Subject: Cable management panel for 19-inch racks

Hello,

We fit out network rooms, and the cords between our patch panels and switches hang in front of the equipment. We want a cable management panel, one rack unit high, to sit between the two and keep the cords out of sight from the aisle. We expect to buy 20,000 a year. It is a cheap item, and price will decide most orders.

It must fit EIA-310 posts: 482.6 mm wide, at most 43.65 mm high including any finish, with two oblong holes of 10 x 7 mm at mid-height, 465.1 mm apart. Our fitters carry the M6 screws and cage nuts. Nothing may reach behind the front of the posts, or more than 100 mm in front of them, because of the doors. One person fits it, so please stay under 1 kg.

The neighbours have 24 ports in one row, spread over about 420 mm. Plugs and boots stand out some 35 mm from the posts. The panel should take 40 data cords of 6 mm, which must not be bent tighter than 25 mm radius. Some cords go back into the rack, and their plugs (11.7 mm wide) must pass. Cords that are plugged in should go in and out without being unplugged.

Cords get pulled and leaned on: allow 50 N spread along the panel, with no more than 2 mm of sag. Technicians must reach the cords by hand, without tools, with a pull of 50 N at most. Nothing may rattle or scratch a cord. The rooms are dry and indoors, and our racks are black.

We assume a maker with the usual sheet-metal equipment (laser, punching, brakes, presses, welding, painting and plating) and suppliers for mouldings, extrusions, tooling and hardware.

Regards

## Design

**What the cords ask for**

The rack fixes the width, height and screw holes. The cords fix most of the rest.

Forty cords of 6 mm have a section of 40 x 28.3 = 1,130 mm². I don't want to fill more than 40% of the space, or nobody will be able to pull one cord out, so I need about 2,830 mm². One unit leaves some 38 mm of clear height, which makes the inside at least 75 mm deep.

The plugs stand out 35 mm, and a cord turning down at 25 mm radius then falls 60 mm in front of the posts. The way in must reach well past that.

The load is 50 N along the panel. Acting about 43 mm in front of the posts, it tips the panel about its lower edge, some 19.5 mm below the screws: 50 x 43 / 19.5 = 110 N, or 55 N a screw. That is nothing for an M6; the thin sheet round it and the sag need more care.

**Rings, or a duct**

A flat panel with a row of rings is the cheapest answer, but the cords stay in view. I choose a channel: a web on the posts, a top and a bottom wall standing forward, and a cover across the front. The ends stay open for cords that leave sideways.

A cover hinged along its lower edge would drop in front of the unit below, where the cords hang, and it needs a hinge. A loose cover that snaps on needs no third piece, so the product is two pieces.

For material I compare at equal stiffness. ABS, at about 2.3 GPa against steel's 210, needs walls 4.5 times as thick. That is 5.4 mm instead of 1.2, and two such walls take 8 mm more of the height. Aluminium of the same thickness would sag three times as far, and thicker aluminium saves weight that nobody asked me to save. Steel it is: mild DC01 for the cover, and the stronger HC340LA for the body, though it costs more. Someone who leans on the cover with 50 N puts about 240 MPa into the body's sheet at the screws, and DC01 may yield at 140 MPa.

At 1.2 mm the two pieces weigh 926 g. At 1.5 mm they would weigh 1.16 kg and miss the limit. At 1.0 mm the sag grows by 1.2³ = 1.7 times, too near the limit for a figure that I can only estimate. Both pieces use the same gauge.

**Slots and gates**

Twenty-four ports over 420 mm suggest one slot for every three ports: eight slots a wall at 53 mm pitch. Each is 35 mm wide, which leaves fingers 18 mm wide between them. The slots end 74 mm in front of the posts. The outer two of each wall start at 8 mm, as the end fingers must be long enough to spring, and the six inner ones at 20 mm. A cord falling at 60 mm has room on both sides. The slots' inner ends are full rounds.

If the inner slots started at 8 mm too, the duct without its cover would sag about 2.7 mm under the 50 N: 0.4 mm in the fingers and 2.3 mm from the web's twist. Two thirds of the stiffness against that twist would be the sheet's own, and one third would come from the strips of wall behind the slots. With strips of 20 mm I estimate 1.6 times the first and 10 times the second: 1.6 x 2/3 + 10 x 1/3 = 4.4 times, less a fifth because the load then acts further from the axis of twist. That leaves 2.3 / 3.5 = 0.7 mm of twist and 1.1 mm in all, for 48 g of steel.

A plugged-in cord has to enter from the front, so every slot opens through a gate 10 mm wide. The finger tips are then T-shaped, 43 mm across, and keep the cords in while the cover is off. Each wall's front edge turns inward as a 7 mm lip, which stiffens the tips and gives the cover a flat stop. The lips leave a mouth of 25 mm, enough for a screwdriver to reach the rack screws.

The cover's catches sit on the end fingers, which are 38 mm wide. A bridge across each outer slot could carry them and tie the end finger to its neighbour, but a cord would have to be threaded through there plug first.

In front of the slots I need 11 mm for the catch and the lip's bend, so the body is 85 mm deep and the cover brings it to 86.2 mm. Using the whole 100 mm would only lengthen the fingers, and their sag grows with the cube of that length.

For cords going back into the rack, the web has three openings of 120 x 16 mm at 140 mm pitch. They end 200 mm from the middle, well inside the screw holes, and leave bands of 13.5 mm above and below.

**A cover inside the same 43.65 mm**

The cover's flanges lap the outside of the walls, yet the cover may be no higher than the web. I make both 43 mm, and lean the walls inward to make room. At the catch each side needs 1.2 mm for the flange, plus a dimple 1.6 mm high, less a seat 0.8 mm deep: 2.0 mm at 78.3 mm from the posts, or 1.46 degrees. A step in the wall would do the same with two more bends; the lean only needs the bend to stop at another angle.

The flanges are 11.8 mm deep. They close the gates but stop 0.4 mm short of the slots.

**The fingers as springs**

Four dimples in the flanges drop into four seats in the end fingers. Something has to spring. The flange has only about 6 mm between dimple and face; the fingers have some 70 mm. For the same movement, stress goes with the inverse square of that length, so the fingers must do it.

The walls are formed 0.3 degrees wider than they sit under the cover. That is 79.2 x tan 0.3° = 0.41 mm of press at each catch, and the coats add about 0.2 mm more. The walls may scatter by 0.5 mm, which leaves about 0.1 mm of press against a rattle. The cover's folds scatter too, and that isn't in this sum yet. The middle fingers, which no dimple holds, stand that much further out and still clear the flanges by 0.3 mm before coating, though a wall at the outer end of its scatter will touch them.

Going on, a dimple pushes its finger in by about 1.3 mm. I estimate up to 100 MPa in it, against a least yield of 340 MPa, so no spring steel is needed. The dimples' sides are at 45 degrees to cam in, and the seats' slopes at 30 degrees to cam out, so the cover needs no release.

An end finger presses back with about 7 N a millimetre, or 9 N at 1.3 mm. With friction of 0.1 to 0.2, a slope of 30 degrees turns that into 0.72 to 0.88 times as much pull: 4 x 9 x 0.72 = 26 N to 4 x 9 x 0.88 = 32 N for all four catches. Slopes of 45 degrees would take up to 4 x 9 x 1.5 = 54 N, even before the walls' scatter. The seats are oblong, 10 x 5 mm, so the cover still sits fully home when it is 2.5 mm aside.

**Pressing, folding and coating**

Cutting sixteen slots a body one by one means 320,000 slots a year, so dies pay. The body's die strikes the seats in whole metal first, then trims and pierces, then folds the lips. Last, it swings up the walls round an arbor. A channel this deep with a 25 mm mouth leaves little room for a brake punch, while the open ends let the body be pushed off an arbor. One inside radius of 1 mm serves every bend.

The cover's die embosses the dimples, cuts off and folds both flanges. The dimples keep 2.3 mm of flat metal to the edge, about two thicknesses.

Both pieces are punched from the inside, so that the burrs stand on the outer faces, away from the cords that lie inside. They are then brushed, phosphated and powder coated black. Free corners of lips and flanges are cut off by 1 mm. There are no bought parts in the product.

**Putting it together**

Inspect the coated edges, gauge the screw holes and the height over the walls, lay the body down, line up the ends and press the cover on until four dimples click. On site the cover comes off, the body is screwed to the posts, the cords are laid in and the cover goes back, bottom flange first where the cords have bent the fingers down.

**Check against the brief**

- Width 482.6 mm: met by the body. The cover can be put on 2.5 mm aside and then overhangs one end, so the fitter lines it up.
- Height 43.65 mm: met by the sizes, 43 + 2 x 0.08 = 43.16 mm with an 80 µm coat, which leaves the folds 0.49 mm to scatter. Pieces 43.5 mm high would come to 43.66 mm. To be gauged on coated first parts.
- Screw holes: met, 10 x 7 mm before coating, 465.1 mm apart. Nothing reaches behind the front of the posts.
- Depth 100 mm: met, 86.2 mm before coating.
- Mass 1 kg: met, 926 g before coating and about 950 g after.
- Out of sight: met for the cords in the duct; their short runs to the ports still show.
- Forty cords: met. The inside is 82.6 x 38.4 mm on average, 3,170 mm², which takes 44 at 40% fill.
- Bend radius 25 mm: missed where forty cords lie spread over the depth. A cord turning sideways needs 28 mm of height, and the empty duct has at least 35 mm, but nothing guides the cords and the last of the forty lie on top of the others. These fill at least 1,130 / 82.6 = 14 mm, which leaves under 25 mm on average. The slots need guides that keep room for the turn, to be drawn before release and then tested.
- Cords to the rear: met, the openings are 16 mm high for an 11.7 mm plug.
- No unplugging: met at all eight slots, missed at the rear openings, where cords are threaded through plug first. Gates there would cut the web, so I ask the buyer whether threading will do.
- Sag 2 mm at 50 N, spread over the bottom wall: about 1.1 mm estimated with the cover off, and no more with it on, as it then helps to carry. With the 50 N on the cover itself, the end fingers carry it with about 22 N a millimetre, and the middle ones, which its top flange soon rests on, with some 18: 50 / (22 + 18) = 1.25 mm, and 0.1 mm of play before that. At the screws I estimate 120 MPa in the sheet with the load on the wall and 240 MPa with it on the cover, against a least yield of 340 MPa. All to be tested.
- Pull 50 N: pulled squarely, I estimate 26 to 32 N for all four catches. The walls' scatter can push the fingers in by 1.8 mm instead of 1.3, which makes it up to 32 x 1.8 / 1.3 = 44 N. A cover folded tight adds to that, by an amount still to be worked out. From one end it is about half as much. To be tested on coated parts.
- Rattle and scratching: to be tested on first parts. For the rattle, the cover's scatter must first go into the sum for the press; if none is left, the walls' angle must change.
- Price: not costed. Pieces, dies and coating must be, before release, as price decides most orders.

Two limits remain. It is no handle or step: I would allow the brief's 50 N down on the cover, and only some 19 N on one bare finger tip. And it has no earthing point, so it is for data cords only.

The question about the rear cords also holds up the release, as a no would change the web. The model below has no gates there, and no cord guides at the slots.

design.py (build123d, millimetres) builds the pieces and their assembly, and ends with product, the parts list, where each made piece names the folder of its shop programs. Its other words: bodies: what moves as one, the first standing still; joints: a tree, each at 0 in the pose drawn; holds_by: the pair that keeps a setting, or hand, or load; stops: copies that meet at the end of a range; followers: pushed along until they touch; order: each copy with the way it comes from, and how far; show: about six seconds of the product at work; stands: false if it is held, hung or bolted down; mounted: what a wall, door or bench holds; comes_out: pulls right out; limbs: a latch, tab or flap that bends as part of its piece; carries: the load of its use; yearly: how many are made in a year; spec: the ratings, loads, sizes and flows of such a product; tools: tool points with their payload.

FILE: design.py
"""19-inch 1U cable duct: a slotted steel channel, and a cover that snaps over its finger tips.

The web (y = 0) lies on the rack's posts, and the whole duct stands in front of them, toward +y.
"""
from math import atan, degrees, radians, tan

from build123d import *


# Rack face: EIA-310, 19 inch, 1U, with an M6 screw in the middle hole of each post
WIDTH = 482.6
HEIGHT = 43  # of web and cover alike: with the coat and the folds' scatter, both stay within the standard's 43.65
SCREW_PITCH = 465.1
SCREW_SLOT = (10, 7)

SHEET = 1.2
BEND_R = 1
CORNER = 1  # off the free corners of lips and flanges, which cords and hands meet

# Body
DEPTH = 85
LIP = 7
OPENING = (120, 16)
OPENING_PITCH = 140
OPENING_COUNT = 3
SLOT_W = 35
SLOT_PITCH = 53
SLOT_COUNT = 8
SLOT_ROOT = 8  # of the outer slots, which leave the end fingers long enough to spring
INNER_ROOT = 20  # of the others, which leave a channel that is stiff against twisting
SLOT_FRONT = 74
SLOT_R = 5
GATE_W = 10
GATE_R = 1

# Cover
FLANGE = 11.8  # leaves two thicknesses of flat metal beside the dimples

# Catch: the cover rides on four dimples, which hold the end fingers sprung inward; its flanges stay clear of the walls.
# The coats lift each dimple a little way up its seat's front slope, which draws the cover's face onto the lips.
# A catch then presses by 0.65, more than a wall's scatter of 0.5, and gives 0.7 more as the dimple rides in or out.
CATCH_PITCH = 444  # in the middle of the end fingers
DIMPLE_D = 5
DIMPLE_H = 1.6
SEAT = (10, 5)  # oblong, for the pitch error between two dies and for a cover that is put on aside
SEAT_H = 0.8
SEAT_SLOPE = 30  # degrees from the wall; at 45 the cover would take more than 50 N to pull off
SEAT_Y = 79  # a sheet's thickness clear of the lip's bend
PRELOAD = 0.3  # degrees that the walls are formed wider than they sit in the cover
CATCH_GIVE = 1.8  # degrees that the end fingers can spring further in without a set
PULL = 60  # the cover is free after FLANGE, and the hand carries it on


def row(count, pitch):
    """Places along x, centred on the panel."""
    return [(i - (count - 1) / 2) * pitch for i in range(count)]


def height_at(y):
    """The body's height over its walls."""
    return HEIGHT - 2 * y * tan(radians(LEAN))


SLOTS = row(SLOT_COUNT, SLOT_PITCH)
ROOTS = [SLOT_ROOT] + [INNER_ROOT] * (SLOT_COUNT - 2) + [SLOT_ROOT]
COVER_FACE = DEPTH + SHEET
MIDDLE = HEIGHT / 2
CROWN = DIMPLE_D - 2 * DIMPLE_H  # the dimple's crown is flat
FLOOR = [size - 2 * SEAT_H / tan(radians(SEAT_SLOPE)) for size in SEAT]
DIMPLE_Y = SEAT_Y + (FLOOR[1] - CROWN) / 2  # at the foot of the seat's front slope
# The walls close in to where the crowns sit on the seats' floors
# The middle fingers, which spring back out, are drawn in line with the end ones
LEAN = degrees(atan((SHEET + DIMPLE_H - SEAT_H) / (DIMPLE_Y - CROWN / 2)))


def dimple_shape():
    """What the cover's embossing punch raises from z = 0."""
    with BuildPart() as dimple:
        Cone(DIMPLE_D / 2, CROWN / 2, DIMPLE_H, align=(Align.CENTER, Align.CENTER, Align.MIN))
    return dimple.part


def seat_shape():
    """What the body's embossing punch raises from z = 0."""
    with BuildPart() as seat:
        with BuildSketch():
            SlotOverall(*SEAT)
        extrude(amount=SEAT_H, taper=90 - SEAT_SLOPE)
    return seat.part


def catch_planes(y, height, lean=0):
    """Four places on the outside of a channel of that height, each with z pointing into the metal."""
    return [Plane((x, y, side * height / 2), x_dir=(1, 0, 0), z_dir=(0, -tan(radians(lean)), -side))
            for x in row(2, CATCH_PITCH) for side in (-1, 1)]


def make_body():
    """Origin: the middle of the face that lies on the rack's posts."""
    tips = height_at(DEPTH)
    with BuildPart() as body:
        # Web, two walls and two return lips
        with BuildSketch(Plane.YZ):
            Polygon((0, -HEIGHT / 2), (DEPTH, -tips / 2), (DEPTH, tips / 2), (0, HEIGHT / 2), align=None)
            fillet(vertices(), BEND_R + SHEET)
            offset(amount=-SHEET, mode=Mode.SUBTRACT)
            with Locations((DEPTH, 0)):
                Rectangle(4 * SHEET, tips - 2 * LIP, mode=Mode.SUBTRACT)
        extrude(amount=WIDTH / 2, both=True)

        # Cable openings and screw slots in the web
        with BuildSketch(Plane.XZ):
            with GridLocations(OPENING_PITCH, 0, OPENING_COUNT, 1):
                SlotOverall(*OPENING)
            with GridLocations(SCREW_PITCH, 0, 2, 1):
                SlotOverall(*SCREW_SLOT)
        extrude(amount=-SHEET, mode=Mode.SUBTRACT)

        # Cable slots in both walls, each open to the front through a gate
        with BuildSketch():
            for x, root in zip(SLOTS, ROOTS):
                with Locations((x, SLOT_FRONT)):
                    Rectangle(SLOT_W, SLOT_FRONT - root - SLOT_W / 2, align=(Align.CENTER, Align.MAX))
            fillet(vertices().group_by(Axis.Y)[-1], SLOT_R)
            with Locations([(x, root + SLOT_W / 2) for x, root in zip(SLOTS, ROOTS)]):
                Circle(SLOT_W / 2)
            with Locations([(x, SLOT_FRONT) for x in SLOTS]):
                Rectangle(GATE_W, DEPTH + SHEET - SLOT_FRONT, align=(Align.CENTER, Align.MIN))
            fillet(vertices(Select.LAST).group_by(Axis.Y)[0], GATE_R)
        extrude(amount=HEIGHT, both=True, mode=Mode.SUBTRACT)
        chamfer(edges().filter_by(Axis.Y).filter_by_position(Axis.Y, DEPTH - SHEET, DEPTH), CORNER)

        # Seats for the cover's dimples, in the end fingers
        seats = catch_planes(SEAT_Y, height_at(SEAT_Y), LEAN)
        with Locations([seat.offset(SHEET) for seat in seats]):
            add(seat_shape())
        with Locations(seats):
            add(seat_shape(), mode=Mode.SUBTRACT)
    return body.part


def make_cover():
    """Origin: as the body's."""
    with BuildPart() as cover:
        # Face and two flanges
        with BuildSketch(Plane.YZ):
            with Locations((COVER_FACE, 0)):
                Rectangle(FLANGE, HEIGHT, align=(Align.MAX, Align.CENTER))
            fillet(vertices().group_by(Axis.X)[-1], BEND_R + SHEET)
            with Locations((COVER_FACE - SHEET, 0)):
                RectangleRounded(2 * FLANGE, HEIGHT - 2 * SHEET, BEND_R, align=(Align.MAX, Align.CENTER), mode=Mode.SUBTRACT)
        extrude(amount=WIDTH / 2, both=True)
        chamfer(edges().filter_by(Axis.Z).group_by(Axis.Y)[0], CORNER)

        # Catch dimples
        dents = catch_planes(DIMPLE_Y, HEIGHT)
        with Locations([dent.offset(SHEET) for dent in dents]):
            add(dimple_shape())
        with Locations(dents):
            add(dimple_shape(), mode=Mode.SUBTRACT)
    return cover.part


def catch(name, end, side):
    """An end finger: it presses on a dimple, and springs inward as that rides out of its seat."""
    root = SLOT_ROOT + SHEET
    corners = [(end * SLOTS[-1], root, side * SHEET), (end * (WIDTH / 2 + SHEET), DEPTH + SHEET, side * HEIGHT)]
    return {"name": name, "of": "Body-1", "box": [list(map(min, *corners)), list(map(max, *corners))],
            "at": [end * CATCH_PITCH / 2, root, MIDDLE + side * (height_at(root) - SHEET) / 2],
            "axis": [-side, 0, 0], "range": [-PRELOAD, CATCH_GIVE]}


CATCHES = {"top left catch": (-1, 1), "top right catch": (1, 1), "bottom left catch": (-1, -1), "bottom right catch": (1, -1)}

if __name__ == "__main__":
    assembly = Compound(children=[
        Location((0, 0, MIDDLE)) * make_body(),  # Body-1
        Location((0, 0, MIDDLE)) * make_cover(),  # Cover-1
    ])

product = {
    "name": "19-inch 1U cable duct panel with cover",
    "yearly": 20000,
    "pieces": {  # the paint is powder coat
        "Body": {"folder": "body", "material": "steel HC340LA", "finish": "black paint"},
        "Cover": {"folder": "cover", "material": "steel DC01", "finish": "black paint"},
    },
    "bodies": {"duct": ["Body-1"], "cover": ["Cover-1"]},
    # The cover is guided only while its flanges lap the walls; all four catches of the body hold it
    "joints": [{"name": "pull", "type": "slide", "on": "duct", "moves": "cover", "at": [0, DEPTH, MIDDLE], "axis": [0, 1, 0],
                "range": [0, PULL], "comes_out": True, "holds_by": ["Cover-1", "Body-1"]}],
    # Each catch bends along its finger and into the web, not at one line
    "limbs": [catch(name, *place) for name, place in CATCHES.items()],
    "followers": [{"joint": name, "between": ["Body-1", "Cover-1"], "toward": -1} for name in CATCHES],
    "stops": [{"joint": "pull", "at": 0, "between": ["Cover-1", "Body-1"]}],  # the cover's face on the lips
    "order": [{"put": ["Body-1"]}, {"put": ["Cover-1"], "from": [0, 1, 0], "travel": 2 * FLANGE}],
    "show": [{"move": {"pull": FLANGE}, "seconds": 1.5}, {"move": {"pull": PULL}, "seconds": 1.5},
             {"move": {"pull": FLANGE}, "seconds": 1.5}, {"move": {"pull": 0}, "seconds": 1.5}],
    "stands": False,
    "mounted": ["Body-1"],  # by two M6 screws and cage nuts that belong to the rack
    "carries": [{"on": ["Body-1"], "newtons": 50}],  # cords, spread over the bottom wall
    "spec": {"size": [WIDTH, COVER_FACE, HEIGHT], "grams": 926, "mates": [["Body-1", "rack 19 1U"]],
             # What is swapped is the cover. It has no release: a pull at one end cams the catches aside, pair by pair
             "swap": {"pull": [0, 1, 0], "grip": "Cover-1", "tools": False}},
}
